We are a small firm that builds measuring rigs to order, each for a single customer. Several customers who plan ventilation in halls and clean workrooms have asked for a hand-pushed airflow survey cart, which carries an air-speed probe along a taped floor line.

1. It must give air speed and direction in three dimensions, resolve 0.02 m/s, and read ten times a second. Each reading must describe a spot no more than 60 mm across.
2. The measuring point must lie at least 1.6 m ahead of the cart's front edge, in air that cart and operator don't disturb. It must be settable anywhere from 0.4 to 1.4 m above the floor.
3. The probe must be set upright within 1 degree, and its heading must be readable against the direction of travel.
4. Customers will strap a second probe of 1 kg beside ours. The deck must carry 150 N of equipment.
5. One person pushes it at 1.1 m height with up to 30 N. It must hold a straight line, and must not tip forward if the front wheels stop dead under that push.
6. The whole cart may weigh 25 kg at most and must pass 800 mm doorways.
7. One person must be able to change the measuring height without tools.
8. It must run for 12 hours on one charge at 12 V and 6 W. Readings are stored on the cart and sent by RS-232 to a desk at the same time.
9. It is used indoors, on clean, level floors.
10. We expect ten a year. It is a middle-priced product: customers pay for the measurement, not for the trolley.
11. Our trade is light metalwork and instrument fitting. Ten carts a year can't pay for moulds or press dies, and one fitter must be able to assemble a cart.

**Design reasoning**

**What the brief asks of the structure**

The measuring point hangs far ahead of a light cart, so three load cases rule: the boom fully out with 1 kg at its tip, a 30 N push at 1.1 m, and the front wheels stopping dead under that push.

**1. Sense the air with sound**

A hot wire can't tell forward flow from reverse, and a vane sticks in slow air. I time ultrasonic bursts both ways between three pairs of transducers.
- The paths are 50 mm long, so the spot stays under 60 mm. They rise at 35.3 degrees, 120 degrees apart, which makes them square to each other, so no component is magnified.
- At 0.02 m/s the two flight times differ by 2 x 0.05 x 0.02 / 343² = 17 ns. A 170 MHz timer counts 5.9 ns, and averaging many bursts does the rest.
- Three tall and three short arms of 3 x 0.5 mm stainless tube carry the transducers. They are slender for the air's sake, and bear about 2 N at the tip but no knock.

**2. Hold the boom at two places**

A single mast would put the boom's whole bending moment into one clamp. Two poles 800 mm apart turn it into plain forces. Run out to 2,012 mm of overhang, the boom (18.9 N) with head and payload (12.3 N) presses about 76 N down in front and lifts 45 N behind.

The boom lies beside the poles, so it slides past them over its length. The price is paid in sideways stability.

**3. Accept sag, then level it out**

The boom is 20 x 1.5 mm stainless 304 tube, 2,800 mm long.
- Worst moment: 6.76 N/m x 2.012² / 2 + 12.3 N x 2.012 m = 38 N m. Over 375 mm³ that is 102 MPa, half of yield.
- It sags about 35 mm, or 79 mm with the payload. The same tube in aluminium would drop about 120 mm from the payload alone, against 44 mm in steel. A 28 mm steel tube would be stiffer, but 40% wider in the air and 0.8 kg heavier.
- Sag tilts the head, so the front cradle is set about 20 mm above the rear one, or 45 mm with the payload, until a round level on the tip clamp is centred.

**4. Cradles that set height by hand**

Each milled 6061 cradle is an open hook on a slit sleeve, drawn shut on the pole by an M5 wing screw. A separate collar under each keeps the height when a cradle is eased. Both rear cradles also have one on top, because the overhang lifts them. The upper pair gives a second resting height.

A hook alone would let the boom's rear end rise. A keeper bar closes both rear hooks, and the lower front one, where it adds grip on the boom. The upper front hook is only ever pushed down and has none. At 0.3 N m a keeper's M4 thumb screw pulls 375 N, which the lever of 35.5 to 17 mm turns into 780 N on the boom. The 12 x 6 mm bar then sees 375 N x 18.5 mm / 72 mm³ = 96 MPa. Half a turn back, the boom slides between nylon faces.

**5. Feet without play**

The poles are 28 x 1.5 mm steel tube, 1,520 mm long. The push bends one by 30 N x 0.986 m = 30 N m, or 38 MPa.

Tube diameter varies by 0.15 mm each way. In a plain 45 mm socket, 0.3 mm of play would let the pole rock 6.6 mm at hand height. Each foot is therefore split in two halves, which four M5 screws draw onto the pole. Its bolts go through the plywood into a 6 mm steel plate that also takes the corner caster, so the wood is only squeezed.

**6. Wheels and ballast**

Two fixed casters in front hold the line; four swivels would wander. The rear pair swivels and has brakes. They stand at the corners, 818 by 480 mm apart, outside the poles. The left pair is set 130 mm out from them, because the boom hangs on that side. The 3.9 kg battery sits at the rear as ballast.

The deck is 18 mm plywood, 550 x 900 mm. 150 N at mid-span gives 30.7 N m / 29,700 mm³ = 1.0 MPa; pine plywood bears over 10 MPa.

**7. Power and signal**

- The 12 V, 12 Ah battery holds 144 Wh; 12 hours at 6 W take 72 Wh. A bought storage box holds it with the logger, the 2 A fuse and the main switch.
- The measuring board sits in a bare aluminium chassis, which also earths the cable screens.
- Two screened cables run from the head along the boom. Spare loops give them the length for full height. They lie on the deck's left side, under a strap that opens by hand; the rest of the length lies loose beside the interface box.
- One RS-232 line goes to the logger, another by a trailing lead to the desk.

**How the pieces are made**

Ten a year rule out moulds, so each shape suits a general machine.
- Deck: routed, underside first.
- Pole feet, cradles, collars: milled from block.
- Keepers, backing plates, angles, tray, strap, box: laser cut, with plain bends where they fold.
- Liners, keeper pads, tip clamp halves: printed in PA12 powder, which allows flared seats and nut pockets.
- Poles and boom: sawn tube.
- Stem, hub, ferrules, pods, cups: turned. Arms: bent tube.
- The head is silver-brazed in a fixture that sets facing pod mouths 52 mm apart.

**Assembly and service**

1. Fit inserts, feet, backing plates and casters to the deck, with the foot bolts loose.
2. Stand the poles in, clamp the feet onto them, then tighten the foot bolts.
3. Slide on collars and cradles; cap the poles.
4. Bolt down the case with its tray, then the interface box.
5. Lay in the boom, then screw on the keepers and close the lower two.
6. Clamp on the finished head, bed the level, plug in and tie the cables, and strap down their spare loops.

The case lid comes off with two latches. Four screws free the box cover. Once its cables are unplugged, their straps opened and their ties cut, the head comes away with the tip clamp's screws.

**Check against the brief**

Points 4 and 9 ask for changes that the model below still lacks; both must be in it before release.

1. Spot: met, 50 mm. Resolution and ten readings a second: to be tested. The boom sways at about 3 Hz, where 1 mm of sway already reads as 19 mm/s, so fine readings need a pause after each move.
2. Reach: met, 1,845 mm ahead of the deck; whether the air there is undisturbed is to be tested. Height: met. The levelled head goes down to about 0.34 m, or 0.38 m with the payload, and up past 1.6 m.
3. Upright: to be tested; the level reads 30 minutes of arc. Heading: met. At zero a line on the stem meets the clamp's front seam. Marks engraved every 10 degrees, 1.7 mm apart, give the other angles, with a longer one at each quarter turn. Turning the head needs a hex key.
4. Second probe and deck load: met for strength. Room for instruments: missed. The clear deck behind the case is only about 98 mm deep. Instruments need more, so a lift-off shelf over the case must carry them. Its feet have to be worked out: the boom passes 17 mm from the lid, the latches need room to swing, and point 6 leaves little mass.
5. Straight line: to be tested. Forward tipping: the push gives 33 N m against an estimated 59 N m with the boom loaded and run out, 7 N m of it from the deck's extra width on the left; to be tested. Sideways, on a deck 100 mm narrower, I estimate only 27 N m, so about 25 N at 1.1 m would tip the cart to the left. With the left casters 100 mm further out it is 27 N m + 22 kg x 9.81 x 0.1 m = 49 N m, or 44 N, which is more than the 30 N push. It must still be pushed along its line.
6. Mass: an estimated 23.9 kg, to be weighed. The deck's extra width takes about 1.1 kg of that in plywood (0.1 x 0.9 x 0.018 m at 650 kg/m³) and 0.8 kg in the steel of its backing plates (2 x 100 x 82 x 6 mm). Shelf and caster guards must fit into the 1.1 kg left, and the cart must be weighed with them too. Doorway: met, about 640 mm over both brake pedals, swung outwards.
7. Height without tools: met, with the second probe on too. The stop ring lets the boom be drawn in by 1,198 mm, and the loaded boom then balances about 170 mm behind the front pole; the cables, not counted here, take back a little of that. With 300 mm less it would balance about 130 mm ahead of the pole.
8. Running time: met on nominal capacity. Storage and RS-232: provided, to be tested.
9. Floor: met if clear. A 50 mm wheel needs a push of about 0.87 of its load (18.7/21.5) to climb a round 7 mm lead, so leads and loops must be kept from the wheels. The loops on the left are strapped down on the deck, since a strap round the front pole would stop the cradles. The slack beside the interface box has no strap in the model yet, and needs one that opens by hand. Guards against leads: missed. Each caster needs one that pushes leads aside; how the rear ones turn with their forks and clear the brake pedals has to be worked out.
10. Cost: not costed.
11. Tooling: met, no moulds or dies. Assembly by one fitter: to be tested.

design.py (build123d, millimetres) builds the pieces and their assembly, and ends with product, the parts list, where each made piece names the folder of its shop programs. Its other words: bodies: what moves as one, the first standing still; joins: how the copies of a body hold; joints: a tree, each at 0 in the pose drawn; after: joints that move first; stops: copies that meet at the end of a range; rolls: how it runs on the floor; cables: drawn only; order: each copy with the way it comes from, and how far; show: about six seconds of the product at work; along: threaded on before the wire is fixed; in_place: wound, tied or threaded where it sits; carries: the load of its use; yearly: how many are made in a year; spec: the ratings, loads, sizes and flows of such a product; drives: what moves each axis; tools: tool points with their payload. Part 1 of 3:

FILE: design.py
"""Hand-pushed survey cart that carries a three-axis ultrasonic anemometer on a long boom."""

import math

from build123d import *


# Deck and casters
DECK_W, DECK_L, DECK_T, DECK_R, DECK_EDGE = 550, 900, 18, 10, 1.5
DECK_X = -50  # its middle: the deck and the left casters reach further out on the boom's side, against tipping
CASTER_H, WHEEL_D, WHEEL_W = 62, 50, 20  # 50 mm plate casters
CASTER_PLATE, CASTER_HOLES, CASTER_T = (52, 65), (38, 50), 2.5
TRACK, WHEELBASE, TRAIL = 480, 818, 18  # at the deck's corners, so that the poles stand inside the wheels
PEDAL_L, TREAD_L, TREAD_W = 42, 20, 30  # trailing, the brake pedals stand 39 mm out behind the deck
BRAKE_PIVOT, BRAKE_ARM, BRAKE_SHOE, BRAKE_SWING = (38, -12.1), 14, 2, 20
INSERT_D, INSERT_L, INSERT_PILOT, INSERT_DEPTH = 12, 12, 10, 15  # DIN 7965 M6
PILOT_D, PILOT_DEPTH = 2.5, 14
DECK_Z = CASTER_H + DECK_T
CLEAR = {3: 3.4, 4: 4.5, 5: 5.5, 6: 6.6}
TAP_DRILL = {4: 3.3, 5: 4.2, 6: 5}
LEAD_IN = 0.5

# Poles and their feet
POLE_D, POLE_X, POLE_SPAN = 28, -160, 800
POLE_WALL, POLE_L = 1.5, 1520
POLE_BORE = 28.4  # of cradles and collars: slides on EN 10305-3 tube of 28 +-0.15 under 0.03 of paint, with 0.19 to 0.49 of play
SLEEVE_D = 38
FLANGE_D, FLANGE_T, FLANGE_PCD, SOCKET_H = 76, 8, 60, 34
SPIGOT_D, SPIGOT_L, SPIGOT_HOLE = 36, 11, 36.5
# Each foot is a clamp in two like halves. Four M5 screws at 2.5 N m draw them onto the pole with 10 kN, before the foot bolts are tightened
SOCKET_GAP, SOCKET_EARS = 1.5, (56, 24)  # between the halves, and over the ears of both
SOCKET_SCREW_X, SOCKET_SCREW_Z, SOCKET_SEAT, SOCKET_COUNTERBORE = 21, (16.5, 27.5), 8, 9.5
# The floor of a backing plate's pocket is set from the deck's top, so the foot bolts end inside the plate on a thin panel too
BACKING_T, BACKING_R, BACKING_LIP, BACKING_PLAY = 6, 8, 6, 0.3  # let into the underside of the deck
COLLAR_H = 18
POLE_Z = CASTER_H + BACKING_T

# Cradles and boom
# The tip sags 35 mm, and 79 mm with 1 kg on it. The front cradle is therefore set 20 mm above the rear one, or 45 mm with that load, until the
# level on the tip clamp is centred; the cables under the head then hang 90 mm or more above the floor. The boom is drawn straight and level
BOOM_D, BOOM_L, OVERHANG = 20, 2800, 1895
BOOM_WALL = 1.5
HOOK_OFFSET, HOOK_R, HOOK_W, HOOK_TOP, HOOK_BLEND = 43, 23, 20, 12.5, 6
LINER_T, LINER_LEG = 3, 8
LINER_LIP, LINER_FLANGE, LINER_PLAY, BOND_LINE = 2, 1.5, 0.2, 0.1  # a flange on each face of the hook takes the boom's drag
LAND, FLARE = 6, 5  # liner and pad bear on a land and fall away from it, so the boom may slope by 4 degrees
EAR_W, EAR_L, EAR_R, PINCH_Y, PINCH_Z, SLIT = 24, 31, 3, 23, -7, 2.5  # pinch ears behind the pole
PINCH_D, PINCH_PITCH, PINCH_L, PINCH_HOLE = 5, 0.8, 25, 5.8  # the hole is ISO 273 coarse, as the ears tilt when they close
WING_SPAN, WING_H, WING_R, WING_T = 26, 13, 4.5, 2  # DIN 316 M5 at its largest: the wings turn clear of socket, hook and each other
# A keeper closes the hook with a screw in a round hole at each end, so no drag can swing it open. Half a turn of its thumb screw lets the boom
# slide between nylon faces with 18 N (35 N loaded); finger-tight, it holds 390 N. It opens only once that screw is right out, 11 turns later
KEEPER_W, KEEPER_T, KEEPER_PIVOT, KEEPER_LOCK = 12, 6, 17, 18.5  # pivot and thumb screw count from the boom's axis
KEEPER_TAP, KEEPER_DRILL, THUMB_L, THUMB_PITCH = 11, 15, 16, 0.7
SHOULDER_D, SHOULDER_L, SHOULDER_PLAY = 5, 8, 0.5  # of the ISO 7379 screw that the keeper swings and tilts on
SPACER, KEEPER_OPEN, KEEPER_SWING = (5.3, 10, 1.5), -95, 100  # bore, outside and thickness of the washer on that shoulder
PAD_L, CHEEK_T, CHEEK_H = 10, 1.2, 3
UPPER_Z, LEVELLING = 632, 20  # the upper front cradle, and how much lower the rear one stands
HANGER_Y, HANGER_W, RING_Y, RING_W, TIE_Y = -910, 30, -1652, 24, (-1750, -2020)
RING_BORE = 18.5  # before it is stretched onto the boom, where it is the stop for drawing in
SEAT_R, LINER_L = BOOM_D / 2 + LINER_T, HOOK_W + 2 * (BOND_LINE + LINER_FLANGE)
KEEPER_Z = HOOK_TOP + SHOULDER_L - KEEPER_T  # its underside stands 2 clear of the hook, so the thumb screw always bears on the boom
BOOM_X, BOOM_Z = POLE_X - HOOK_OFFSET, DECK_Z + SOCKET_H + COLLAR_H + HOOK_R
HEAD_Y = -POLE_SPAN / 2 - OVERHANG

# Tip clamp; lengths along the boom count from the stem's axis
TEE_R, TEE_H, TEE_SLEEVE_R, TEE_L, TEE_NECK, BOOM_START = 16.5, 30, 14, 72, 21, 24
TEE_GAP, TEE_PLAY, TEE_SEAT, TEE_CROSS_SEAT = 0.8, 0.2, 8, 12.5
TEE_PINCH, TEE_CROSS = (13.5, 7.5), 54
VIAL_D, VIAL_H, VIAL_X, VIAL_SEAT, VIAL_PLAY = 10, 6, 16, 11.5, 0.5  # round level for the head's roll and pitch

# Head; heights count from the boom's axis
STEM_D, STEM_FOOT, STEM_TOP = 20, -40, 35
STEM_WAIST, STEM_BORE, SPIGOT_DEPTH = 18, 14, 8
SCALE_STEP, SCALE_LINE, SCALE_QUARTER = 10, 5, 9  # degrees between the stem's marks, their length, and that of the one at each quarter turn
TICK_DEPTH = 0.3  # the head's zero line lies in the plane of the first sound path, under its tall arm, and is read against the tip clamp's front seam
DOWEL_D, DOWEL_L, DOWEL_Z, INDEX_Z = 2, 6, 31, 0  # on that line a dowel clocks the hub, and a like hole in the waist clocks the brazing fixture
CAP_H, CABLE_D, CABLE_PITCH = 5, 5.5, 6.5
HUB_D, HUB_NECK, HUB_BAND, HUB_SHOULDER, HUB_TOP = 21, 16, 48, 62, 67
HUB_BORE, HUB_BORE_TOP, BRAZE_GAP = 6, 58, 0.1
ARM_GAP, WIRE_HOLE, PORT_MOUTH, ARM_MOUTH = 0.05, 2.2, 0.6, 0.2  # every arm and ferrule stops on a shoulder round its wire hole
ARM_D, ARM_WALL, ARM_BEND = 3, 0.5, 6  # slender, to leave the air undisturbed: an arm bears 2 N at its pod, and no knock
OUTER_R, OUTER_ROOT, OUTER_RISE, OUTER_START, OUTER_CORNER = 54, 48, 20, 5, 43.5
INNER_R, INNER_ROOT, INNER_RISE, INNER_START = 31, 58, 45, 3.5
FERRULE_D, FERRULE_L, FERRULE_EDGE = 5, 20, 0.3
FERRULE_SEAT = 15
CENTRE_Z, SOUND_PATH, HEAD_TURN = 154, 50, 228
PATH_TILT = math.degrees(math.atan(math.sqrt(0.5)))  # three paths square to each other
POD_D, POD_L, POD_TAIL, POD_TAPER = 7.4, 8, 4.8, 3
POD_BORE, POD_DEPTH, POD_MOUTH, POD_WEB = 5.7, 4, 0.3, 0.5
# The silicone tube only centres the cup. Its wall of 1 +-0.1 is squeezed to 0.8, and it grows to 2.6 long in a bore of 4, which it fills to 64% (82% at most)
SLEEVE_TUBE, SLEEVE_L = (4, 6), 2  # bore, outside and length as cut
CORE_D, CORE_PITCH = 0.5, 1.1  # the two leads of each transducer
CUP_D, CUP_L, CUP_WALL, CUP_EDGE = 4.1, 4.5, 0.4, 0.15
RIM_D, RIM_T, GASKET_T, GASKET_BORE = POD_D, 0.5, 0.5, 4.2  # the cup's rim is bonded to the pod's mouth over a gasket that carries no load; this seat sets the path
DIAPHRAGM, PIEZO_D, PIEZO_T = 0.3, 3, 0.2  # together they ring near 200 kHz
MOUTH_SETBACK = RIM_T + GASKET_T
ARM_SETBACK = MOUTH_SETBACK + POD_DEPTH + POD_WEB

# Equipment case, a moulded storage box from stock; heights count from the deck
CASE_X, CASE_Y = 19, 117
TUB_W, TUB_L, TUB_R, TUB_STEP, TUB_LEDGE, TUB_EDGE, DRAFT = 328, 400, 22, 94, 10, 10, 5
TUB_WALL, LID_WALL = 3, 3
LID_W, LID_L, LID_R, LID_H, LID_EDGE, CASE_H = 390, 462, 47, 21, 8, 135
FIELD_RIM, FIELD_DEPTH, FIELD_SLOPE, FORM_R = 23, 7, 30, 3
RIB_COUNT, RIB_PITCH, RIB_L, RIB_W, RIB_H, RIB_SLOPE = 6, 64, 300, 52, 5, 40
WEB_COUNT, WEB_PITCH, WEB_T, WEB_H = 5, 70, 2.5, 24
LIP_H, LIP_T, LIP_PLAY = 6, 2, 0.4  # locates the lid inside the tub's rim
LATCH_W, LATCH_T, LATCH_PIVOT, LATCH_BACK, LATCH_KNUCKLE, LATCH_SWING = 110, 2.2, (225, 105), 8, 4, 109
TAB_L, TAB_RISE = 9, 25  # finger tab beyond the barb
CATCH_Y, CATCH_DRAFT, BARB_R, BARB_DEPTH, BARB_PRESS = 203, 15, 1.5, 4.5, 0.3  # the barb catches by 3 mm, and about 20 N lift it out
LATCH_BEAD, LATCH_AIR, LUG_W, PIN_D, PIN_L, PIN_PLAY = 4, 0.6, 70, 4, 6, 0.2
CASE_BOLTS = (230, 200)
GLAND_X, GLAND_Z, GLAND_HOLE, SWITCH_Y, SWITCH_Z, SWITCH_HOLE = 115, 32, 16.2, 30, 55, 20.2
CHARGE_Y, CHARGE_HOLE = -10, 8.2
STOP_W, STOP_H, STOP_FOOT, STOP_T, STOP_Y, STOP_SCREWS = 20, 88, 36, 2, 295, (15, 28)
TUB_H = CASE_H - LID_WALL - 0.15
SLOPE = math.tan(math.radians(DRAFT))

# Inside the case, from its centre
SHEET_T, SHEET_R, RUBBER_T = 1.5, 1.5, 3
CORNER_R = 4  # of the tray and the stop angles
TRAY_W, TRAY_L, TRAY_LIP = 280, 370, 16
BATTERY, BATTERY_Y, BATTERY_TABS = (151, 98, 95), 132.5, (-60, 35)  # 12 V 12 Ah block
STRAP_W, STRAP_FOOT, STRAP_STUDS, STRAP_PAD, STRAP_SQUEEZE = 30, 22, 184, 80, 0.4
LOGGER, LOGGER_Y, LOGGER_STUDS = (180, 120, 45), -85, (192, 80)
BLOCK_AT, BLOCK_STUDS, BLOCK_PITCH, BLOCK_H = (50, 30), 72, 10, 12
FUSE_AT, FUSE_STUDS, FUSE_H = (-70, 30), 44, 14
FOOT_T = 2  # mounting feet of the bought units
TRAY_Z = TUB_WALL + SHEET_T

# Interface box; places on the panels count from the middle of its underside
BOX_X, BOX_Y, BOX_W, BOX_L, BOX_H, COVER_EAVE, COVER_PLAY = 35, -282, 200, 118, 85, 2, 0.2
BOX_LIP, BOX_LIP_L, RELIEF, COVER_SCREWS, COVER_SCREW_Z = 18, 96, 2, 70, 11
BOX_BOLTS, PANEL_R = (160, 70), 2
HEAD_SOCKETS, HOST_SOCKET = ((-78, 66), (-78, 35)), (46, 42)
SUPPLY_SOCKET = (37, 42)  # on the rear panel
ROCKER_AT, ROCKER_HOLE, LAMP_AT, LAMP_HOLE = (48, 66), (19.2, 12.9), (6, 72), 5.1
GUARD_X, GUARD_Z, GUARD_SPAN, GUARD_OUT, GUARD_D = -22, 43, 64, 14, 5
DRIVER_HOLE = 7  # in the rear panel, in line with each of the guard's screws
BOARD_W, BOARD_L, BOARD_T, BOARD_R, BOARD_HOLES, BOARD_HOLE = 130, 76, 1.6, 3, (120, 66), 3.2
STANDOFF_L, CLINCH_HOLE, STUD_HOLE, HEADER_PITCH = 8, 4.2, 4, 2.5
HEADERS = {"supply": (37, 31), "switch": (8, 31), "host": (44, -31), "lamp": (22, -31), "upper": (-44, -31), "lower": (-20, -31)}
CHASSIS_W, CHASSIS_H = BOX_W - 2 * (SHEET_T + COVER_PLAY), BOX_H - SHEET_T
PLUG_L = {16: 52, 12: 46}

# Trailing lead
LEAD_D, CLIP_REACH, COUPLER_D, COUPLER_L = 7, 8, 15, 60
LEAD_CLIPS = ((-218, 330), (-218, -25), (180, -378))
MARKER_D, MARKER_L, MARKER_Y = 7, 14, -1790
COUPLER_AT = (-80, -412)
LOOP_X, LOOP_Y, LOOP_W = -278, -340, 60  # strap of the head cables' spare loop, and the distance between that loop's legs
LOOP_BAND = LOOP_W + CABLE_D + 0.6
TRAIL_END = (80, 1350)  # the lead runs on from here to the operator's desk

UP = (Align.CENTER, Align.CENTER, Align.MIN)
DOWN = (Align.CENTER, Align.CENTER, Align.MAX)


def sin(degrees):
    return math.sin(math.radians(degrees))


def cos(degrees):
    return math.cos(math.radians(degrees))


def tan(degrees):
    return math.tan(math.radians(degrees))


def corners(pitch, centre=(0, 0)):
    """Four places on a rectangle."""
    return [(centre[0] + i * pitch[0] / 2, centre[1] + j * pitch[1] / 2) for i, j in ((-1, -1), (1, -1), (1, 1), (-1, 1))]


def pair(pitch, centre):
    """Two places in a row along x."""
    return [(centre[0] + i * pitch / 2, centre[1]) for i in (-1, 1)]


def facing(point, way):
    """The place whose z axis points along way."""
    return Plane(origin=point, z_dir=way).location


POLES = [(POLE_X, -POLE_SPAN / 2), (POLE_X, POLE_SPAN / 2)]
FRONT_CASTERS, REAR_CASTERS = [pair(TRACK, (DECK_X, i * WHEELBASE / 2)) for i in (-1, 1)]
PLATE_SCREWS, CASTER_SCREWS = [[p for c in side for p in corners(CASTER_HOLES, c)] for side in zip(FRONT_CASTERS, REAR_CASTERS)]  # left and right
FLANGE_HOLES = corners((FLANGE_PCD * cos(45),) * 2)
FOOT_BOLTS = [(x + u, y + v) for x, y in POLES for u, v in FLANGE_HOLES]
BACKING_HOLES = FLANGE_HOLES + corners(CASTER_HOLES, (DECK_X - TRACK / 2 - POLE_X, (WHEELBASE - POLE_SPAN) / 2))
BACKING_SIZE = (POLE_X - DECK_X + FLANGE_D / 2 + DECK_W / 2 - BACKING_LIP, (DECK_L - POLE_SPAN + FLANGE_D) / 2 - BACKING_LIP)
BACKING_AT = ((FLANGE_D - BACKING_SIZE[0]) / 2, (BACKING_SIZE[1] - FLANGE_D) / 2)  # its middle, from the rear pole
POCKETS = [(POLE_X + BACKING_AT[0], i * (POLE_SPAN / 2 + BACKING_AT[1])) for i in (-1, 1)]
CASE_FIXINGS, BOX_FIXINGS = corners(CASE_BOLTS, (CASE_X, CASE_Y)), corners(BOX_BOLTS, (BOX_X, BOX_Y))
STOP_X = CASE_X - TUB_W / 2 - STOP_H * SLOPE - 0.3
STOP_FIXINGS = [(STOP_X - s, STOP_Y) for s in STOP_SCREWS]
CLIP_FIXINGS = [(x + LEAD_D / 2 + CLIP_REACH, y) for x, y in LEAD_CLIPS] + [(COUPLER_AT[0], COUPLER_AT[1] + COUPLER_D / 2 + CLIP_REACH), (LOOP_X + LOOP_BAND / 2 + CLIP_REACH, LOOP_Y)]
STRAP_FIXINGS, LOGGER_FIXINGS = pair(STRAP_STUDS, (0, BATTERY_Y)), corners(LOGGER_STUDS, (0, LOGGER_Y))
BATTERY_FRONT = BATTERY_Y - BATTERY[1] / 2 - 0.2
TRAY_STUDS = STRAP_FIXINGS + LOGGER_FIXINGS + pair(BLOCK_STUDS, BLOCK_AT) + pair(FUSE_STUDS, FUSE_AT) + [(0, BATTERY_FRONT - s) for s in STOP_SCREWS]
KEEPER_HOLES = [(-HOOK_OFFSET + KEEPER_PIVOT, 0), (-HOOK_OFFSET - KEEPER_LOCK, 0)]  # pivot and thumb screw
KEEPER_SPAN = KEEPER_PIVOT + KEEPER_LOCK
TEE_SCREWS = [(TEE_PINCH[0], -TEE_PINCH[1], TEE_SEAT), (*TEE_PINCH, TEE_SEAT), (TEE_CROSS, 0, TEE_CROSS_SEAT)]
GUARD_HOLES = [(GUARD_X, GUARD_Z + i * GUARD_SPAN / 2) for i in (-1, 1)]


# ---------------------------------------------------------------- chassis


def pocket_plan():
    with BuildSketch() as plan:
        RectangleRounded(*[size + 2 * BACKING_PLAY for size in BACKING_SIZE], BACKING_R + BACKING_PLAY)
    return plan.sketch


def make_deck():
    with BuildPart() as deck:
        with BuildSketch():
            with Locations((DECK_X, 0)):
                RectangleRounded(DECK_W, DECK_L, DECK_R)
        extrude(amount=DECK_T)
        chamfer(deck.edges().filter_by(Plane.XY), DECK_EDGE)
        for places, d in ((POLES, SPIGOT_HOLE), (FOOT_BOLTS + CASE_FIXINGS, CLEAR[6]), (BOX_FIXINGS, CLEAR[4])):
            with Locations(*places):
                Cylinder(d / 2, DECK_T, align=UP, mode=Mode.SUBTRACT)
        for place in POCKETS:
            extrude(Pos(*place) * pocket_plan(), amount=BACKING_T, mode=Mode.SUBTRACT)
        with Locations(*CASTER_SCREWS):
            Cylinder(INSERT_PILOT / 2, INSERT_DEPTH, align=UP, mode=Mode.SUBTRACT)
        with Locations(Pos(0, 0, DECK_T)), Locations(*STOP_FIXINGS, *CLIP_FIXINGS):
            Hole(PILOT_D / 2, PILOT_DEPTH)
    return deck.part


def socket_plan():
    """Barrel and ears of both halves from above."""
    with BuildSketch() as plan:
        Circle(SLEEVE_D / 2)
        RectangleRounded(*SOCKET_EARS, EAR_R)
        fillet([v for v in plan.vertices() if abs(math.hypot(v.X, v.Y) - SLEEVE_D / 2) < 0.01], HOOK_BLEND)
    return plan.sketch


def make_pole_socket():
    """One half of a flanged foot; z = 0 lies on the deck. The pole goes right through and stands on the backing plate."""
    with BuildPart() as socket:
        extrude(socket_plan(), amount=SOCKET_H)
        Cylinder(FLANGE_D / 2, FLANGE_T, align=UP)
        Cylinder(SPIGOT_D / 2, SPIGOT_L, align=DOWN)
        chamfer(socket.edges().sort_by(Axis.Z)[0], LEAD_IN)
        with Locations((0, 0, SOCKET_H)):
            CounterSinkHole(POLE_D / 2, POLE_D / 2 + LEAD_IN, counter_sink_angle=90)
        with Locations(*FLANGE_HOLES):
            Hole(CLEAR[6] / 2)
        split(bisect_by=Plane.ZX.offset(SOCKET_GAP / 2))
        with Locations(*[facing((SOCKET_SCREW_X, SOCKET_EARS[1] / 2, z), (0, 1, 0)) for z in SOCKET_SCREW_Z]):
            CounterBoreHole(CLEAR[5] / 2, SOCKET_COUNTERBORE / 2, SOCKET_EARS[1] / 2 - SOCKET_SEAT)
        with Locations(*[facing((-SOCKET_SCREW_X, SOCKET_EARS[1] / 2, z), (0, 1, 0)) for z in SOCKET_SCREW_Z]):
            Hole(2.5)  # M5
    return socket.part


def backing_plan():
    with BuildSketch() as plan:
        with Locations(BACKING_AT):
            RectangleRounded(*BACKING_SIZE, BACKING_R)
    return plan.sketch


def make_backing_plate():
    """Takes the bolts of a pole's foot from above and a caster's screws from below; the front one lies turned over."""
    with BuildPart() as plate:
        extrude(backing_plan(), amount=BACKING_T)
        with Locations(*BACKING_HOLES):
            Hole(3)  # M6
    return plate.part


def make_pole():
    with BuildPart() as pole:
        with BuildSketch():
            Circle(POLE_D / 2)
            Circle(POLE_D / 2 - POLE_WALL, mode=Mode.SUBTRACT)
        extrude(amount=POLE_L)
    return pole.part


# ---------------------------------------------------------------- cradles and boom


def sleeve_plan(hook):
    """Sleeve and pinch ears from above, with or without the hook."""
    with BuildSketch() as plan:
        Circle(SLEEVE_D / 2)
        if hook:
            Rectangle(HOOK_OFFSET + HOOK_R, HOOK_W, align=(Align.MAX, Align.CENTER))
        RectangleRounded(EAR_W, EAR_L, EAR_R, align=(Align.CENTER, Align.MIN))
        fillet([v for v in plan.vertices() if abs(math.hypot(v.X, v.Y) - SLEEVE_D / 2) < 0.01 and abs(v.Y) > 0.01], HOOK_BLEND)
    return plan.sketch


def slit_sleeve(plan, low, high, pinch):
    """Bored for the pole and slit; a wing screw at the height pinch draws it shut."""
    with BuildPart() as sleeve:
        extrude(Pos(0, 0, low) * plan, amount=high - low)
        Hole(POLE_BORE / 2)
        chamfer([e for e in sleeve.edges().filter_by(GeomType.CIRCLE) if abs(e.radius - POLE_BORE / 2) < 0.01], LEAD_IN)
        Box(SLIT, EAR_L, 2 * (high - low), align=(Align.CENTER, Align.MIN, Align.CENTER), mode=Mode.SUBTRACT)
        with Locations(facing((0, PINCH_Y, pinch), (1, 0, 0))):
            Cylinder(PINCH_HOLE / 2, EAR_W, align=UP, mode=Mode.SUBTRACT)
            Cylinder(PINCH_D / 2, EAR_W, align=DOWN, mode=Mode.SUBTRACT)  # M5
    return sleeve.part


def make_stop_collar():
    """One lies under every cradle, and one on top of each rear cradle, which the overhang lifts. The origin is in its middle."""
    return slit_sleeve(sleeve_plan(hook=False), -COLLAR_H / 2, COLLAR_H / 2, 0)


def make_cradle():
    """J-shaped hook on a slit sleeve; the origin is on the pole's axis at the height of the boom's."""
    sleeve = slit_sleeve(sleeve_plan(hook=True), -HOOK_R, HOOK_TOP, PINCH_Z)
    with BuildPart() as cradle:
        add(sleeve)
        with BuildSketch(Plane.XZ):
            with Locations((-HOOK_OFFSET, 0)):
                Rectangle(HOOK_R, HOOK_R, align=(Align.MAX, Align.MAX))
                Circle(HOOK_R, mode=Mode.SUBTRACT)
                Circle(SEAT_R)
                Rectangle(2 * SEAT_R, HOOK_TOP, align=(Align.CENTER, Align.MIN))
        extrude(amount=HOOK_W, both=True, mode=Mode.SUBTRACT)
        with Locations(Pos(0, 0, HOOK_TOP)), Locations(*KEEPER_HOLES):
            Hole(2, KEEPER_TAP)  # M4
            Hole(TAP_DRILL[4] / 2, KEEPER_DRILL)
    return cradle.part


def liner_outline(r):
    """A U of that radius, seen along the boom."""
    with BuildSketch() as outline:
        Circle(r)
        split(bisect_by=Plane.XZ)
        Rectangle(2 * r, LINER_LEG, align=(Align.CENTER, Align.MIN))
    return outline.sketch


def make_liner():
    """Nylon shoe that the boom slides in; the origin is on the boom's axis."""
    throat, end = BOOM_D / 2 + LINER_PLAY, LINER_L / 2
    mouth = throat + (end - LAND / 2) * tan(FLARE)
    with BuildPart() as liner:
        extrude(Plane.XZ * liner_outline(SEAT_R - BOND_LINE), amount=end, both=True)
        for i in (-1, 1):
            extrude(Plane.XZ.offset(i * (end - LINER_FLANGE / 2)) * liner_outline(SEAT_R + LINER_LIP), amount=LINER_FLANGE / 2, both=True)
        with BuildSketch(Plane.XY.offset(LINER_PLAY)) as half:
            Polygon((0, -end), (mouth, -end), (throat, -LAND / 2), (throat, LAND / 2), (mouth, end), (0, end), align=None)
        revolve(axis=Axis((0, 0, LINER_PLAY), (0, 1, 0)), revolution_arc=180, mode=Mode.SUBTRACT)
        with BuildSketch(Plane.XY.offset(LINER_PLAY)):
            add(half.sketch_local)
            mirror(about=Plane.YZ)
        extrude(amount=LINER_LEG, mode=Mode.SUBTRACT)
        with BuildSketch(Plane.XZ):  # lead-in
            Polygon((-throat, LINER_LEG - 3), (throat, LINER_LEG - 3), (throat + 1, LINER_LEG), (-throat - 1, LINER_LEG), align=None)
        extrude(amount=end, both=True, mode=Mode.SUBTRACT)
    return liner.part


def keeper_plan():
    with BuildSketch() as plan:
        with Locations((-KEEPER_SPAN / 2, 0)):
            SlotCenterToCenter(KEEPER_SPAN, KEEPER_W)
    return plan.sketch


def make_keeper():
    """Swings on its shoulder screw at the origin; shut, the thumb screw passes through its far end."""
    with BuildPart() as keeper:
        extrude(keeper_plan(), amount=KEEPER_T)
        Hole((SHOULDER_D + SHOULDER_PLAY) / 2)
        with Locations((-KEEPER_SPAN, 0)):
            Hole(CLEAR[4] / 2)
    return keeper.part


def make_keeper_pad():
    """Nylon shoe under the keeper, which lies at z = 0; a cheek on each side takes the boom's drag."""
    inside, drop = KEEPER_W / 2 + BOND_LINE, KEEPER_Z - BOOM_D / 2
    w = inside + CHEEK_T
    edge = drop - (w - LAND / 2) * tan(FLARE)
    with BuildPart() as pad:
        with BuildSketch(Plane.YZ):
            Polygon((-w, CHEEK_H), (-w, -edge), (-LAND / 2, -drop), (LAND / 2, -drop), (w, -edge), (w, CHEEK_H), align=None)
            Rectangle(2 * inside, CHEEK_H, align=(Align.CENTER, Align.MIN), mode=Mode.SUBTRACT)
        extrude(amount=PAD_L / 2, both=True)
    return pad.part


def make_boom():
    """Along z from its front end."""
    with BuildPart() as boom:
        with BuildSketch():
            Circle(BOOM_D / 2)
            Circle(BOOM_D / 2 - BOOM_WALL, mode=Mode.SUBTRACT)
        extrude(amount=BOOM_L)
        with Locations(facing((0, 0, TEE_CROSS - BOOM_START), (1, 0, 0))):
            Hole(CLEAR[4] / 2)
    return boom.part


def make_tip_clamp():
    """One half of the tee: the boom lies along x, the stem along y, and z = 0 is the middle of the gap that the screws pull across."""
    with BuildPart() as half:
        with BuildSketch(Plane.XZ):
            Circle(TEE_R)
        extrude(amount=TEE_H / 2, both=True)
        chamfer(half.edges().filter_by(GeomType.CIRCLE), 1)
        with BuildSketch(Plane.YZ):
            RectangleRounded(TEE_H - 1, TEE_H - 1, 6)
        extrude(amount=TEE_NECK)
        with BuildSketch(Plane.YZ.offset(TEE_NECK)):
            Circle(TEE_SLEEVE_R)
        extrude(amount=TEE_L - TEE_NECK)
        chamfer(half.edges().sort_by(Axis.X)[-1], 1.5)
        with BuildSketch(Plane.XZ):
            Circle(STEM_WAIST / 2)
        extrude(amount=TEE_H, both=True, mode=Mode.SUBTRACT)
        with BuildSketch(Plane.YZ.offset(BOOM_START)):
            Circle(BOOM_D / 2)
        extrude(amount=TEE_L, mode=Mode.SUBTRACT)
        with Locations(*[facing((VIAL_X, i * VIAL_SEAT, 0), (0, i, 0)) for i in (-1, 1)]):
            Cylinder((VIAL_D + VIAL_PLAY) / 2, VIAL_H, align=UP, mode=Mode.SUBTRACT)  # above and below, as both halves are alike
        split(bisect_by=Plane.XY.offset(TEE_GAP / 2))
        for x, y, seat in TEE_SCREWS:
            with Locations((x, y, seat)):
                Hole(CLEAR[4] / 2, seat)
            with BuildSketch(Plane.XY.offset(seat)):
                with Locations((x, y)):
                    RegularPolygon(3.7, 6, major_radius=False)  # holds an M4 nut or takes the screw's head
            extrude(amount=TEE_R, mode=Mode.SUBTRACT)
    return half.part


# ---------------------------------------------------------------- anemometer head


def make_stem():
    r, waist, groove = STEM_D / 2, STEM_WAIST / 2, (TEE_H + TEE_PLAY) / 2
    with BuildPart() as stem:
        with BuildSketch(Plane.XZ) as half:
            Polygon((STEM_BORE / 2, STEM_FOOT), (r, STEM_FOOT), (r, -groove), (waist, -groove), (waist, groove), (r, groove), (r, STEM_TOP), (STEM_BORE / 2, STEM_TOP), align=None)
            chamfer(half.vertices().group_by(Axis.X)[0], LEAD_IN)
        revolve(axis=Axis.Z)
        marks = [t for t in range(SCALE_STEP, 360, SCALE_STEP) if t % 90]
        for length, turns in ((STEM_TOP - groove, [0]), (SCALE_QUARTER, [90, 180, 270]), (SCALE_LINE, marks)):
            with BuildSketch(Plane.XY.offset(groove)):
                with Locations(*[Rot(0, 0, t) for t in turns]):
                    Polygon((r - TICK_DEPTH, 0), (r + TICK_DEPTH, -2 * TICK_DEPTH), (r + TICK_DEPTH, 2 * TICK_DEPTH), align=None)
            extrude(amount=length, mode=Mode.SUBTRACT)
        with Locations(*[facing((0, 0, z), (1, 0, 0)) for z in (DOWEL_Z, INDEX_Z)]):
            Cylinder(DOWEL_D / 2, STEM_D, align=UP, mode=Mode.SUBTRACT)
    return stem.part


def make_stem_cap():
    """Closes the stem's foot at z = 0; both cables are potted in it."""
    spigot = (STEM_BORE - BRAZE_GAP) / 2
    with BuildPart() as cap:
        with BuildSketch(Plane.XZ) as half:
            Polygon((0, -CAP_H), (STEM_D / 2, -CAP_H), (STEM_D / 2, 0), (spigot, 0), (spigot, SPIGOT_DEPTH), (0, SPIGOT_DEPTH), align=None)
            chamfer([v for v in half.vertices() if v.X > 0 and v.Y != 0], LEAD_IN)
        revolve(axis=Axis.Z)
        with GridLocations(CABLE_PITCH, 0, 2, 1):
            Hole((CABLE_D + 0.1) / 2)
    return cap.part


def hub_outline():
    """Radius and height of each corner of the hub's outside, from the spigot up."""
    spigot, r, neck = (STEM_BORE - BRAZE_GAP) / 2, HUB_D / 2, HUB_NECK / 2
    foot = STEM_TOP - SPIGOT_DEPTH
    return [(spigot - LEAD_IN, foot), (spigot, foot + LEAD_IN), (spigot, STEM_TOP), (r, STEM_TOP), (r, HUB_BAND), (neck, HUB_BAND + (r - neck) / tan(OUTER_RISE)),
            (neck, HUB_SHOULDER), (neck - (HUB_TOP - HUB_SHOULDER) * tan(INNER_RISE), HUB_TOP)]


def hub_ports():
    """For each arm: where its axis meets the hub's, the way it points, the hole that takes it, and how far out that hole's point and mouth lie.
    The end of the ferrule or arm stops on the cone that the drill leaves."""
    outer = (OUTER_ROOT, OUTER_RISE, 0, FERRULE_D, OUTER_START - (FERRULE_D / 2 - FERRULE_EDGE) / tan(59), HUB_D / 2 * cos(OUTER_RISE) + (HUB_BAND - OUTER_ROOT) * sin(OUTER_RISE))
    inner = (INNER_ROOT, INNER_RISE, 180, ARM_D, INNER_START - ARM_D / 2 / tan(59), HUB_NECK / 2 * cos(INNER_RISE) + (HUB_SHOULDER - INNER_ROOT) * sin(INNER_RISE))
    return [(Vector(0, 0, z), Vector(cos(rise), 0, sin(rise)).rotate(Axis.Z, turn + 120 * k), d + ARM_GAP, point, mouth) for z, rise, turn, d, point, mouth in (outer, inner) for k in range(3)]


def make_hub():
    bore, wire = HUB_BORE / 2, WIRE_HOLE / 2
    with BuildPart() as hub:
        with BuildSketch(Plane.XZ):
            Polygon(*hub_outline(), (0, HUB_TOP), (0, HUB_BORE_TOP + bore / tan(59)), (bore, HUB_BORE_TOP), (bore, STEM_TOP - SPIGOT_DEPTH), align=None)
        revolve(axis=Axis.Z)
        for root, way, d, point, mouth in hub_ports():
            r = d / 2
            with BuildSketch(Plane(origin=root, x_dir=way, z_dir=way.cross(Vector(0, 0, 1)))):
                Polygon((0, 0), (mouth + 1, 0), (mouth + 1, r + PORT_MOUTH + 1), (mouth - PORT_MOUTH, r), (point + r / tan(59), r), (point + wire / tan(59), wire), (0, wire), align=None)
            revolve(axis=Axis(root, way), mode=Mode.SUBTRACT)
        with Locations(facing((0, 0, DOWEL_Z), (1, 0, 0))):  # under the first tall arm
            Cylinder(DOWEL_D / 2, HUB_D, align=UP, mode=Mode.SUBTRACT)
    return hub.part


def outer_arm_corners():
    """Centre line in the xz plane, from the hub to the pod."""
    path, square = Vector(cos(PATH_TILT), 0, sin(PATH_TILT)), Vector(sin(PATH_TILT), 0, -cos(PATH_TILT))
    root, rise, centre = Vector(0, 0, OUTER_ROOT), Vector(cos(OUTER_RISE), 0, sin(OUTER_RISE)), Vector(0, 0, CENTRE_Z)
    top = centre + path * OUTER_CORNER
    return [root + rise * (OUTER_START + FERRULE_L - FERRULE_SEAT), root + rise * (OUTER_R / rise.X), top + square * ((OUTER_R - top.X) / square.X), top, centre + path * (SOUND_PATH / 2 + ARM_SETBACK)]


def inner_arm_corners():
    path = Vector(cos(PATH_TILT), 0, -sin(PATH_TILT))
    root, rise, centre = Vector(0, 0, INNER_ROOT), Vector(cos(INNER_RISE), 0, sin(INNER_RISE)), Vector(0, 0, CENTRE_Z)
    return [root + rise * INNER_START, root + rise * (INNER_R / rise.X), centre + path * (INNER_R / path.X), centre + path * (SOUND_PATH / 2 + ARM_SETBACK)]


def bent_arm(points):
    with BuildPart() as arm:
        with BuildLine() as path:
            FilletPolyline(*points, radius=ARM_BEND)
        with BuildSketch(Plane(origin=points[0], z_dir=points[1] - points[0])):
            Circle(ARM_D / 2)
            Circle(ARM_D / 2 - ARM_WALL, mode=Mode.SUBTRACT)
        sweep(path=path.line)
    return arm.part


def make_outer_arm():
    return bent_arm(outer_arm_corners())


def make_inner_arm():
    return bent_arm(inner_arm_corners())


def make_ferrule():
    """Stiffens the root of an outer arm."""
    with BuildPart() as ferrule:
        Cylinder(FERRULE_D / 2, FERRULE_L, align=UP)
        chamfer(ferrule.edges().filter_by(GeomType.CIRCLE), FERRULE_EDGE)
        Hole(WIRE_HOLE / 2)
        with Locations((0, 0, FERRULE_L)):
            CounterSinkHole((ARM_D + ARM_GAP) / 2, (ARM_D + ARM_GAP) / 2 + ARM_MOUTH, FERRULE_SEAT, counter_sink_angle=90)
    return ferrule.part


def make_pod():
    """Transducer holder; its mouth is at z = 0 and the arm enters from below."""
    tail, bore, wire, seat = (ARM_D + ARM_GAP) / 2, POD_BORE / 2, WIRE_HOLE / 2, -POD_DEPTH - POD_WEB
    with BuildPart() as pod:
        with BuildSketch(Plane.XZ):
            Polygon((tail + ARM_MOUTH, -POD_L), (POD_TAIL / 2, -POD_L), (POD_D / 2, POD_TAPER - POD_L), (POD_D / 2, 0), (bore + POD_MOUTH, 0), (bore, -POD_MOUTH / tan(30)),
                    (bore, -POD_DEPTH), (wire, -POD_DEPTH), (wire, seat), (tail, seat), (tail, ARM_MOUTH - POD_L), align=None)
        revolve(axis=Axis.Z)
    return pod.part


def make_isolating_sleeve():
    """Silicone tube that keeps the cup's ringing out of the frame."""
    with BuildPart() as sleeve:
        with BuildSketch():
            Circle(SLEEVE_TUBE[1] / 2)
            Circle(SLEEVE_TUBE[0] / 2, mode=Mode.SUBTRACT)
        extrude(amount=-SLEEVE_L)
    return sleeve.part


def make_rim_gasket():
    """Lies between the pod's mouth and the cup's rim, so that no metal of the two meets."""
    with BuildPart() as gasket:
        with BuildSketch():
            Circle(RIM_D / 2)
            Circle(GASKET_BORE / 2, mode=Mode.SUBTRACT)
        extrude(amount=GASKET_T)
    return gasket.part


def make_transducer_cup():
    """Its diaphragm faces +z at z = 0. The silicone potting behind the disc isn't drawn"""
    with BuildPart() as cup:
        Cylinder(CUP_D / 2, CUP_L, align=DOWN)
        chamfer(cup.edges().sort_by(Axis.Z)[0], CUP_EDGE)
        Cylinder(RIM_D / 2, RIM_T, align=DOWN)
        with Locations((0, 0, -DIAPHRAGM)):
            Cylinder(CUP_D / 2 - CUP_WALL, CUP_L, align=DOWN, mode=Mode.SUBTRACT)
    return cup.part


# ---------------------------------------------------------------- equipment case


def level_edges(part, z):
    return part.edges().filter_by(Plane.XY).filter_by_position(Axis.Z, z - 0.01, z + 0.01)


def tub_form(inset, height=TUB_H):
    """The tub as a solid, its faces inset by so much."""
    with BuildPart() as form:
        for z, top, ledge in ((inset, TUB_STEP + inset, 0), (TUB_STEP + inset, height, TUB_LEDGE)):
            out = ledge + z * SLOPE - inset / cos(DRAFT)
            with BuildSketch(Plane.XY.offset(z)):
                RectangleRounded(TUB_W + 2 * out, TUB_L + 2 * out, TUB_R + out)
            with BuildSketch(Plane.XY.offset(top)):
                out += (top - z) * SLOPE
                RectangleRounded(TUB_W + 2 * out, TUB_L + 2 * out, TUB_R + out)
            loft(ruled=True)
        ledge = form.faces().filter_by(Plane.XY).sort_by(Axis.Z)[1]
        fillet(ledge.outer_wire().edges(), FORM_R + TUB_WALL - inset)
        ledge = form.faces().filter_by(Plane.XY).sort_by(Axis.Z)[1]
        fillet(ledge.inner_wires()[0].edges(), FORM_R + inset)
        fillet(level_edges(form, inset), TUB_EDGE - inset)
    return form.part


def tub_wall(turn, across, z):
    """A place on the outside of the tub, z pointing out; turn 0 is the front wall, 90 the right one."""
    reach = (TUB_W if turn % 180 else TUB_L) / 2 + z * SLOPE + (TUB_LEDGE if z > TUB_STEP else 0)
    return Rot(0, 0, turn) * Pos(across, -reach, z) * Rot(90 + DRAFT, 0, 0)


GLAND_PLACE, SWITCH_PLACE, CHARGE_PLACE = tub_wall(0, GLAND_X, GLAND_Z), tub_wall(90, SWITCH_Y, SWITCH_Z), tub_wall(90, CHARGE_Y, SWITCH_Z)
TUB_HOLES = [(GLAND_PLACE, GLAND_HOLE), (SWITCH_PLACE, SWITCH_HOLE), (CHARGE_PLACE, CHARGE_HOLE)]


def make_case_tub():
    """As sold, with the seven holes that are drilled at assembly: four through the tray's holes and three in the walls."""
    outside, inside = tub_form(0), tub_form(TUB_WALL, TUB_H + 1)
    foot, ledge = TUB_W / 2 + (TUB_STEP - WEB_H) * SLOPE - 1, TUB_W / 2 + TUB_STEP * SLOPE + TUB_LEDGE - FORM_R
    with BuildPart() as tub:
        add(outside)
        with BuildSketch(*[Plane.XZ.offset((k - (WEB_COUNT - 1) / 2) * WEB_PITCH) for k in range(WEB_COUNT)]):  # webs under the ledge
            Polygon((foot, TUB_STEP - WEB_H), (ledge, TUB_STEP), (ledge, TUB_STEP + TUB_WALL), (foot, TUB_STEP + TUB_WALL), align=None)
            mirror(about=Plane.YZ)
        extrude(amount=WEB_T / 2, both=True)
        with BuildSketch(Plane.YZ):  # hinge lugs
            with Locations((0, LATCH_PIVOT[1])):
                SlotCenterToCenter(2 * LATCH_PIVOT[0], 2 * LATCH_KNUCKLE)
        extrude(amount=LUG_W / 2, both=True)
        with Locations(*[facing((x, y, LATCH_PIVOT[1]), (x, 0, 0)) for x, y in corners((LUG_W, 2 * LATCH_PIVOT[0]))]):
            Hole((PIN_D + PIN_PLAY) / 2, PIN_L + 1)
        add(inside, mode=Mode.SUBTRACT)
        with Locations(*corners(CASE_BOLTS)):
            Cylinder(CLEAR[6] / 2, TUB_WALL, align=UP, mode=Mode.SUBTRACT)
        for place, d in TUB_HOLES:
            with Locations(place):
                Cylinder(d / 2, 4 * TUB_WALL, mode=Mode.SUBTRACT)
    return tub.part


def lid_form(inset, skirt=LID_H):
    """The lid as a solid with its top at z = 0, its faces inset by so much: a raised rim round a sunk field with cross ribs."""
    floor = -FIELD_DEPTH - inset
    with BuildPart() as form:
        out = (skirt - LID_H) * SLOPE - inset / cos(DRAFT)
        with BuildSketch(Plane.XY.offset(-skirt)):
            RectangleRounded(LID_W + 2 * out, LID_L + 2 * out, LID_R + out)
        extrude(amount=skirt - inset, taper=DRAFT)
        fillet(level_edges(form, -inset), LID_EDGE - inset)
        out = inset * tan(45 - FIELD_SLOPE / 2) - FIELD_RIM
        with BuildSketch(Plane.XY.offset(-inset)):
            RectangleRounded(LID_W + 2 * out, LID_L + 2 * out, LID_R + out)
        extrude(amount=-FIELD_DEPTH, taper=FIELD_SLOPE, mode=Mode.SUBTRACT)
        fillet(form.faces().filter_by(Plane.XY).sort_by(Axis.Z)[-1].inner_wires()[0].edges(), FORM_R + LID_WALL - inset)
        fillet(level_edges(form, floor), FORM_R + inset)
        out = -inset * tan(45 - RIB_SLOPE / 2)
        with BuildSketch(Plane.XY.offset(floor)):
            with GridLocations(0, RIB_PITCH, 1, RIB_COUNT):
                RectangleRounded(RIB_L + 2 * out, RIB_W + 2 * out, 14 + out)
        extrude(amount=RIB_H, taper=RIB_SLOPE)
        fillet(level_edges(form, floor + RIB_H), FORM_R + LID_WALL - inset)
        field = form.faces().filter_by(Plane.XY).sort_by(Axis.Z)[1]
        fillet([e for w in field.inner_wires() for e in w.edges()], FORM_R + inset)
    return form.part


def make_case_lid():
    outside, inside = lid_form(0), lid_form(LID_WALL, LID_H + 1)
    out = TUB_LEDGE + (TUB_H - LIP_H) * SLOPE - TUB_WALL / cos(DRAFT) - LIP_PLAY
    with BuildPart() as lid:
        add(outside)
        with BuildSketch(Plane.YZ) as catch:  # the ledge that each latch's barb drops behind
            Polygon((CATCH_Y - (FIELD_DEPTH + 1) * tan(CATCH_DRAFT), -FIELD_DEPTH - 1), (LID_L / 2 - 2 * LID_EDGE, -FIELD_DEPTH - 1), (LID_L / 2 - 2 * LID_EDGE, 0), (CATCH_Y, 0), align=None)
            fillet(catch.vertices().sort_by_distance((CATCH_Y, 0))[0], BARB_R)
            mirror(about=Plane.YZ)
        extrude(amount=LATCH_W / 2, both=True)
        add(inside, mode=Mode.SUBTRACT)
        with BuildSketch(Plane.XY.offset(-LID_WALL)):
            for grow, mode in ((out, Mode.ADD), (out - LIP_T, Mode.SUBTRACT)):
                RectangleRounded(TUB_W + 2 * grow, TUB_L + 2 * grow, TUB_R + grow, mode=mode)
        extrude(amount=-LIP_H)
    return lid.part


def make_latch():
    """The origin is on its pivot, and +y points into the case. The lid bears on a bead over the pivot, so it can't open the latch; a finger under the tab does."""
    top, back = CASE_H - LATCH_PIVOT[1] + LATCH_AIR, -LATCH_BACK
    barb = (LATCH_PIVOT[0] - CATCH_Y + BARB_DEPTH * tan(CATCH_DRAFT) + (BARB_R - BARB_PRESS) / cos(CATCH_DRAFT), CASE_H - BARB_DEPTH - LATCH_PIVOT[1])
    near, far = barb[0] - BARB_R + BARB_PRESS, barb[0] + BARB_R
    with BuildPart() as latch:
        with BuildSketch(Plane.YZ) as side:
            Polygon((back - LATCH_T, -LATCH_KNUCKLE), (back, -LATCH_KNUCKLE), (back, top), (near, top), (near, barb[1]), (far, barb[1]), (far, top + LATCH_T), (back - LATCH_T, top + LATCH_T), align=None)
            fillet(side.vertices().sort_by_distance((back - LATCH_T, top + LATCH_T))[0], 9)
            fillet(side.vertices().sort_by_distance((back, top))[0], 9 - LATCH_T)
            with Locations(barb):
                Circle(BARB_R)
            with Locations((LATCH_BEAD, top + 0.4)):
                Circle(LATCH_AIR + 0.4)
            with Locations(Pos(barb[0], top + LATCH_T / 2) * Rot(0, 0, TAB_RISE) * Pos(TAB_L / 2, 0)):
                SlotCenterToCenter(TAB_L, LATCH_T)
        extrude(amount=LATCH_W / 2, both=True)
        for i in (-1, 1):
            with BuildSketch(Plane.YZ.offset(i * (LUG_W / 2 + PIN_PLAY))):
                Circle(LATCH_KNUCKLE)
                Rectangle(LATCH_T - back, 2 * LATCH_KNUCKLE, align=(Align.MAX, Align.CENTER))
            extrude(amount=i * ((LATCH_W - LUG_W) / 2 - PIN_PLAY))
            with Locations(facing((i * (LUG_W / 2 + PIN_PLAY), 0, 0), (-i, 0, 0))):
                Cylinder(PIN_D / 2, PIN_L, align=UP)
    return latch.part


def folded(points, t, r=SHEET_R):
    """Section of a folded sheet whose middle runs through the points."""
    with BuildSketch() as section:
        with BuildLine():
            FilletPolyline(*points, radius=r + t / 2)
        trace(line_width=t)
    return section.sketch


def stop_line():
    return [(-STOP_FOOT, STOP_T / 2), (-STOP_T / 2, STOP_T / 2), (-STOP_T / 2, STOP_H)]


def make_stop_angle():
    """One sets the case in line, the other stands against the battery; the origin is at its heel."""
    with BuildPart() as stop:
        extrude(Plane.XZ * folded(stop_line(), STOP_T, STOP_T), amount=STOP_W / 2, both=True)
        fillet(stop.edges().filter_by(Axis.X).group_by(Axis.Z)[-1] + stop.edges().filter_by(Axis.Z).group_by(Axis.X)[0], CORNER_R)
        with Locations(*[(-s, 0) for s in STOP_SCREWS]):
            Hole(CLEAR[4] / 2)
    return stop.part


def make_tray():
    y, z = (TRAY_L - SHEET_T) / 2, SHEET_T / 2
    with BuildPart() as tray:
        extrude(Plane.YZ * folded([(-y, TRAY_LIP), (-y, z), (y, z), (y, TRAY_LIP)], SHEET_T), amount=TRAY_W / 2, both=True)
        fillet(tray.edges().filter_by(Axis.Y).group_by(Axis.Z)[-1], CORNER_R)
        with Locations(*corners(CASE_BOLTS)):
            Hole(CLEAR[6] / 2)
        with Locations(*TRAY_STUDS):
            Hole(STUD_HOLE / 2)
    return tray.part


def strap_line():
    over = RUBBER_T - STRAP_SQUEEZE + SHEET_T / 2
    x, z, top = BATTERY[0] / 2 + over, SHEET_T / 2, BATTERY[2] + over
    return [(-x - STRAP_FOOT, z), (-x, z), (-x, top), (x, top), (x, z), (x + STRAP_FOOT, z)]


def make_battery_strap():
    with BuildPart() as strap:
        extrude(Plane.XZ * folded(strap_line(), SHEET_T), amount=STRAP_W / 2, both=True)
        with GridLocations(STRAP_STUDS, 0, 2, 1):
            Hole(CLEAR[4] / 2)
    return strap.part


def make_battery_pad():
    with BuildPart() as pad:
        with BuildSketch():
            RectangleRounded(STRAP_PAD, STRAP_W, 2)
        extrude(amount=RUBBER_T)
    return pad.part


# ---------------------------------------------------------------- interface box

FRONT_HOLES = [*[(p, 16.2) for p in HEAD_SOCKETS], (HOST_SOCKET, 12.2), (LAMP_AT, LAMP_HOLE), *[(p, CLEAR[3]) for p in GUARD_HOLES]]
REAR_HOLES = [(SUPPLY_SOCKET, 12.2), *[(p, DRIVER_HOLE) for p in GUARD_HOLES]]
NOTCH_X = CHASSIS_W / 2 - SHEET_T - SHEET_R - RELIEF


def make_box_chassis():
    """Floor with front and rear panels, and a lip on each side for the cover's screws."""
    x, y, z = (CHASSIS_W - SHEET_T) / 2, (BOX_L - SHEET_T) / 2, SHEET_T / 2
    with BuildPart() as chassis:
        extrude(Plane.YZ * folded([(-y, CHASSIS_H), (-y, z), (y, z), (y, CHASSIS_H)], SHEET_T), amount=CHASSIS_W / 2, both=True)
        fillet(chassis.edges().filter_by(Axis.Y).group_by(Axis.Z)[-1], PANEL_R)
        with GridLocations(2 * NOTCH_X + 10, 0, 2, 1):
            Box(10, BOX_LIP_L + 2 * RELIEF, 10, mode=Mode.SUBTRACT)
        extrude(Plane.XZ * folded([(-x, BOX_LIP), (-x, z), (x, z), (x, BOX_LIP)], SHEET_T), amount=BOX_LIP_L / 2, both=True)
        for holes, side in ((FRONT_HOLES, 1), (REAR_HOLES, -1)):
            with BuildSketch(Plane.XZ.offset(side * y)):
                for at, d in holes:
                    with Locations(at):
                        Circle(d / 2)
                if side > 0:
                    with Locations(ROCKER_AT):
                        Rectangle(*ROCKER_HOLE)
            extrude(amount=SHEET_T, both=True, mode=Mode.SUBTRACT)
        with Locations(Plane.YZ), Locations(*pair(COVER_SCREWS, (0, COVER_SCREW_Z))):
            Hole(CLINCH_HOLE / 2)
        with Locations(*corners(BOX_BOLTS)):
            Hole(CLEAR[4] / 2)
        with Locations(*corners(BOARD_HOLES)):
            Hole(CLINCH_HOLE / 2)
    return chassis.part

def cover_line():
    x, top = (BOX_W - SHEET_T) / 2, BOX_H - SHEET_T / 2
    return [(-x, 1), (-x, top), (x, top), (x, 1)]


def make_box_cover():
    with BuildPart() as cover:
        extrude(Plane.XZ * folded(cover_line(), SHEET_T), amount=BOX_L / 2 + COVER_EAVE, both=True)
        with Locations(Plane.YZ), Locations(*pair(COVER_SCREWS, (0, COVER_SCREW_Z))):
            Hole(CLEAR[3] / 2)
    return cover.part


def make_measuring_board():
    with BuildPart() as board:
        with BuildSketch():
            RectangleRounded(BOARD_W, BOARD_L, BOARD_R)
            with Locations(*corners(BOARD_HOLES)):
                Circle(BOARD_HOLE / 2, mode=Mode.SUBTRACT)
        extrude(amount=BOARD_T)
    return board.part


# ---------------------------------------------------------------- standard parts


def turned(*outline):
    """A round part from its corners (radius, height)."""
    with BuildPart() as part:
        with BuildSketch(Plane.XZ):
            Polygon(*outline, align=None)
        revolve(axis=Axis.Z)
    return part.part


def screw(d, length, head, key, tip=None):
    """head: its corners from the bearing face up; key: the hexagon socket."""
    taper, point = tip or (0.1 * d, 0.4 * d)
    top = head[-1][1]
    with BuildPart() as part:
        add(turned((0, -length), (point, -length), (d / 2, taper - length), (d / 2, 0), *head, (0, top)))
        with BuildSketch(Plane.XY.offset(top)):
            RegularPolygon(key / 2, 6, major_radius=False)
        extrude(amount=-0.6 * key, mode=Mode.SUBTRACT)
    return part.part


def make_cap_screw(d, length):
    r, key = {4: (3.5, 3), 5: (4.25, 4)}[d]
    return screw(d, length, [(r, 0), (r, 0.9 * d), (0.9 * r, d)], key)


def make_button_screw(d, length):
    r, h, key = {3: (2.85, 1.65, 2), 4: (3.8, 2.2, 2.5), 6: (5.25, 3.3, 4)}[d]
    return screw(d, length, [(r, 0), (r, 0.15 * h), (0.9 * r, 0.4 * h), (0.65 * key, h)], key)


def make_tapping_screw(d, length):
    return screw(d, length, [(0.94 * d, 0), (0.94 * d, 0.48 * d), (0.64 * d, 0.83 * d)], 0.55 * d, tip=(0.8 * d, 0.1 * d))


def make_dowel():
    r, edge = DOWEL_D / 2, 0.1 * DOWEL_D
    return turned((0, 0), (r - edge, 0), (r, edge), (r, DOWEL_L - edge), (r - edge, DOWEL_L), (0, DOWEL_L))


def make_shoulder_screw():
    """Its shoulder bears at z = 0."""
    return screw(4, 8, [(SHOULDER_D / 2, 0), (SHOULDER_D / 2, SHOULDER_L), (4.5, SHOULDER_L), (4.5, SHOULDER_L + 3.1), (4.1, SHOULDER_L + 3.5)], 2.5)


def make_thumb_screw():
    with BuildPart() as part:
        add(turned((0, -THUMB_L), (1.6, -THUMB_L), (2, 0.4 - THUMB_L), (2, 0), (7.6, 0), (8, 0.4), (8, 3.1), (7.6, 3.5), (0, 3.5)))
        with PolarLocations(8.1, 24):
            Cylinder(0.5, 3.5, align=UP, mode=Mode.SUBTRACT)
    return part.part


def make_wing_screw():
    r, x, z = PINCH_D / 2, WING_SPAN / 2 - WING_R, WING_H - WING_R
    with BuildPart() as part:
        add(turned((0, -PINCH_L), (r - 0.5, -PINCH_L), (r, 0.5 - PINCH_L), (r, 0), (5.5, 0), (4.5, 6.5), (0, 6.5)))
        with BuildSketch(Plane.XZ):
            Polygon((3, 1), (x + 2, z - 3.5), (x, z), (3, 6), align=None)
            with Locations((x, z)):
                Circle(WING_R)
            mirror(about=Plane.YZ)
        extrude(amount=WING_T / 2, both=True)
    return part.part


def make_nut(d, flats, height, nylon=0):
    with BuildPart() as part:
        with BuildSketch():
            RegularPolygon(flats / 2, 6, major_radius=False)
        extrude(amount=height)
        edge = 0.06 * flats
        add(turned((0, 0), (flats / 2, 0), (0.58 * flats, edge), (0.58 * flats, height - edge), (flats / 2, height), (0, height)), mode=Mode.INTERSECT)
        if nylon:
            with Locations((0, 0, height)):
                Cone(0.47 * flats, 0.4 * flats, nylon, align=UP)
        Hole(d / 2)
    return part.part


def make_ring(bore, outside, z0, z1):
    return turned((bore / 2, z0), (outside / 2, z0), (outside / 2, z1), (bore / 2, z1))


def make_piezo_disc():
    with BuildPart() as disc:
        Cylinder(PIEZO_D / 2, PIEZO_T, align=DOWN)
    return disc.part


def make_level_vial():
    r = VIAL_D / 2
    return turned((0, 0), (r, 0), (r, VIAL_H - 0.5), (r - 0.5, VIAL_H), (0, VIAL_H))


def make_stud():
    return turned((0, 0), (2, 0), (2, 9.5), (1.55, 10), (0, 10))


def make_clinch_nut():
    return turned((1.5, -0.9), (CLINCH_HOLE / 2, -0.9), (CLINCH_HOLE / 2, 0), (3.15, 0), (3.15, 1.5), (1.5, 1.5))


def make_tube_cap(bore, head):
    r = bore / 2 - 0.1  # room for the glue
    return turned((0, -12), (r - 1, -12), (r, -10), (r, 0), (head / 2, 0), (head / 2, 3), (head / 2 - 2, 5), (0, 5))


def make_gland():
    with BuildPart() as gland:
        add(turned((0, -8), (8, -8), (8, 0), (7.6, 0), (7.6, 5.5), (10.6, 5.5), (10.6, 19), (10, 20.1), (7.6, 25), (0, 25)))
        with BuildSketch():
            RegularPolygon(9.5, 6, major_radius=False)
        extrude(amount=3.5)
        Hole(LEAD_D / 2)
    return gland.part


def make_main_switch():
    """Round rocker that snaps into the case's wall."""
    r = SWITCH_HOLE / 2 - 0.1
    with BuildPart() as switch:
        add(turned((0, -14), (r - 0.5, -14), (r - 0.5, -8), (r + 0.5, -TUB_WALL - 0.1), (r, -TUB_WALL - 0.1), (r, 0), (r + 1.5, 0), (r + 1, 2), (r - 2, 2), (r - 3, 5), (0, 5)))
        with Locations((-4.5, 0, -14), (4.5, 0, -14)):
            Box(0.8, 4.8, 6, align=DOWN)
    return switch.part


def make_charging_socket():
    return turned((0, -13), (3.25, -13), (3.25, -8), (4, -8), (4, 0), (5, 0), (5, 2), (2.85, 2), (2.85, -7), (1, -7), (1, 1), (0, 1))


def make_rocker_switch():
    with BuildPart() as switch:
        Box(19, 12.7, 11, align=DOWN)
        Box(21, 15, 2, align=UP)
        with BuildSketch(Plane.XZ):
            Polygon((-8.3, 2), (8.3, 2), (8.3, 5.1), (-8.3, 3), align=None)
        extrude(amount=5, both=True)
        with Locations((-3.5, 0, -11), (3.5, 0, -11)):
            Box(0.8, 4.8, 6, align=DOWN)
    return switch.part


def make_lamp():
    with BuildPart() as lamp:
        add(turned((0, 0), (2.9, 0), (2.9, 1), (2.5, 1), (2.5, 6.1), (1.8, 7.9), (0, 8.6)))
        with Locations((-1.25, 0), (1.25, 0)):
            Box(0.5, 0.5, 4, align=DOWN)
    return lamp.part


# ---------------------------------------------------------------- bought units

AXLE_Z = WHEEL_D / 2 - CASTER_H  # below the caster's plate
FORK_GAP = WHEEL_W + 2


def caster_plate():
    with BuildSketch() as plate:
        RectangleRounded(*CASTER_PLATE, 5)
        with Locations(*corners(CASTER_HOLES)):
            Circle(CLEAR[6] / 2, mode=Mode.SUBTRACT)
    return plate.sketch


def caster_legs(outline, trail):
    """Both legs of a fork with the riveted axle."""
    with BuildPart() as legs:
        for x in (FORK_GAP / 2, -FORK_GAP / 2 - 2):
            with BuildSketch(Plane.YZ.offset(x)) as leg:
                Polygon(*outline, (trail + 7, AXLE_Z - 8), (trail - 7, AXLE_Z - 8), align=None)
                fillet(leg.vertices().group_by(Axis.Y)[0], 6)
            extrude(amount=2, dir=(1, 0, 0))
        with Locations(facing((0, trail, AXLE_Z), (1, 0, 0))):
            Cylinder(3, FORK_GAP)
            with Locations((0, 0, FORK_GAP / 2 + 2.75), (0, 0, -FORK_GAP / 2 - 2.75)):
                Cylinder(3.5, 1.5)
    return legs.part


def make_fixed_fork():
    with BuildPart() as fork:
        extrude(caster_plate(), amount=-CASTER_T)
        add(caster_legs([(-18, -CASTER_T), (18, -CASTER_T)], 0))
    return fork.part


def make_swivel_plate():
    with BuildPart() as plate:
        extrude(caster_plate(), amount=-CASTER_T)
        add(turned((0, -CASTER_T), (18, -CASTER_T), (18, -6.5), (4, -6.5), (4, -9.1), (7, -9.1), (7, -10.8), (0, -10.8)))
    return plate.part
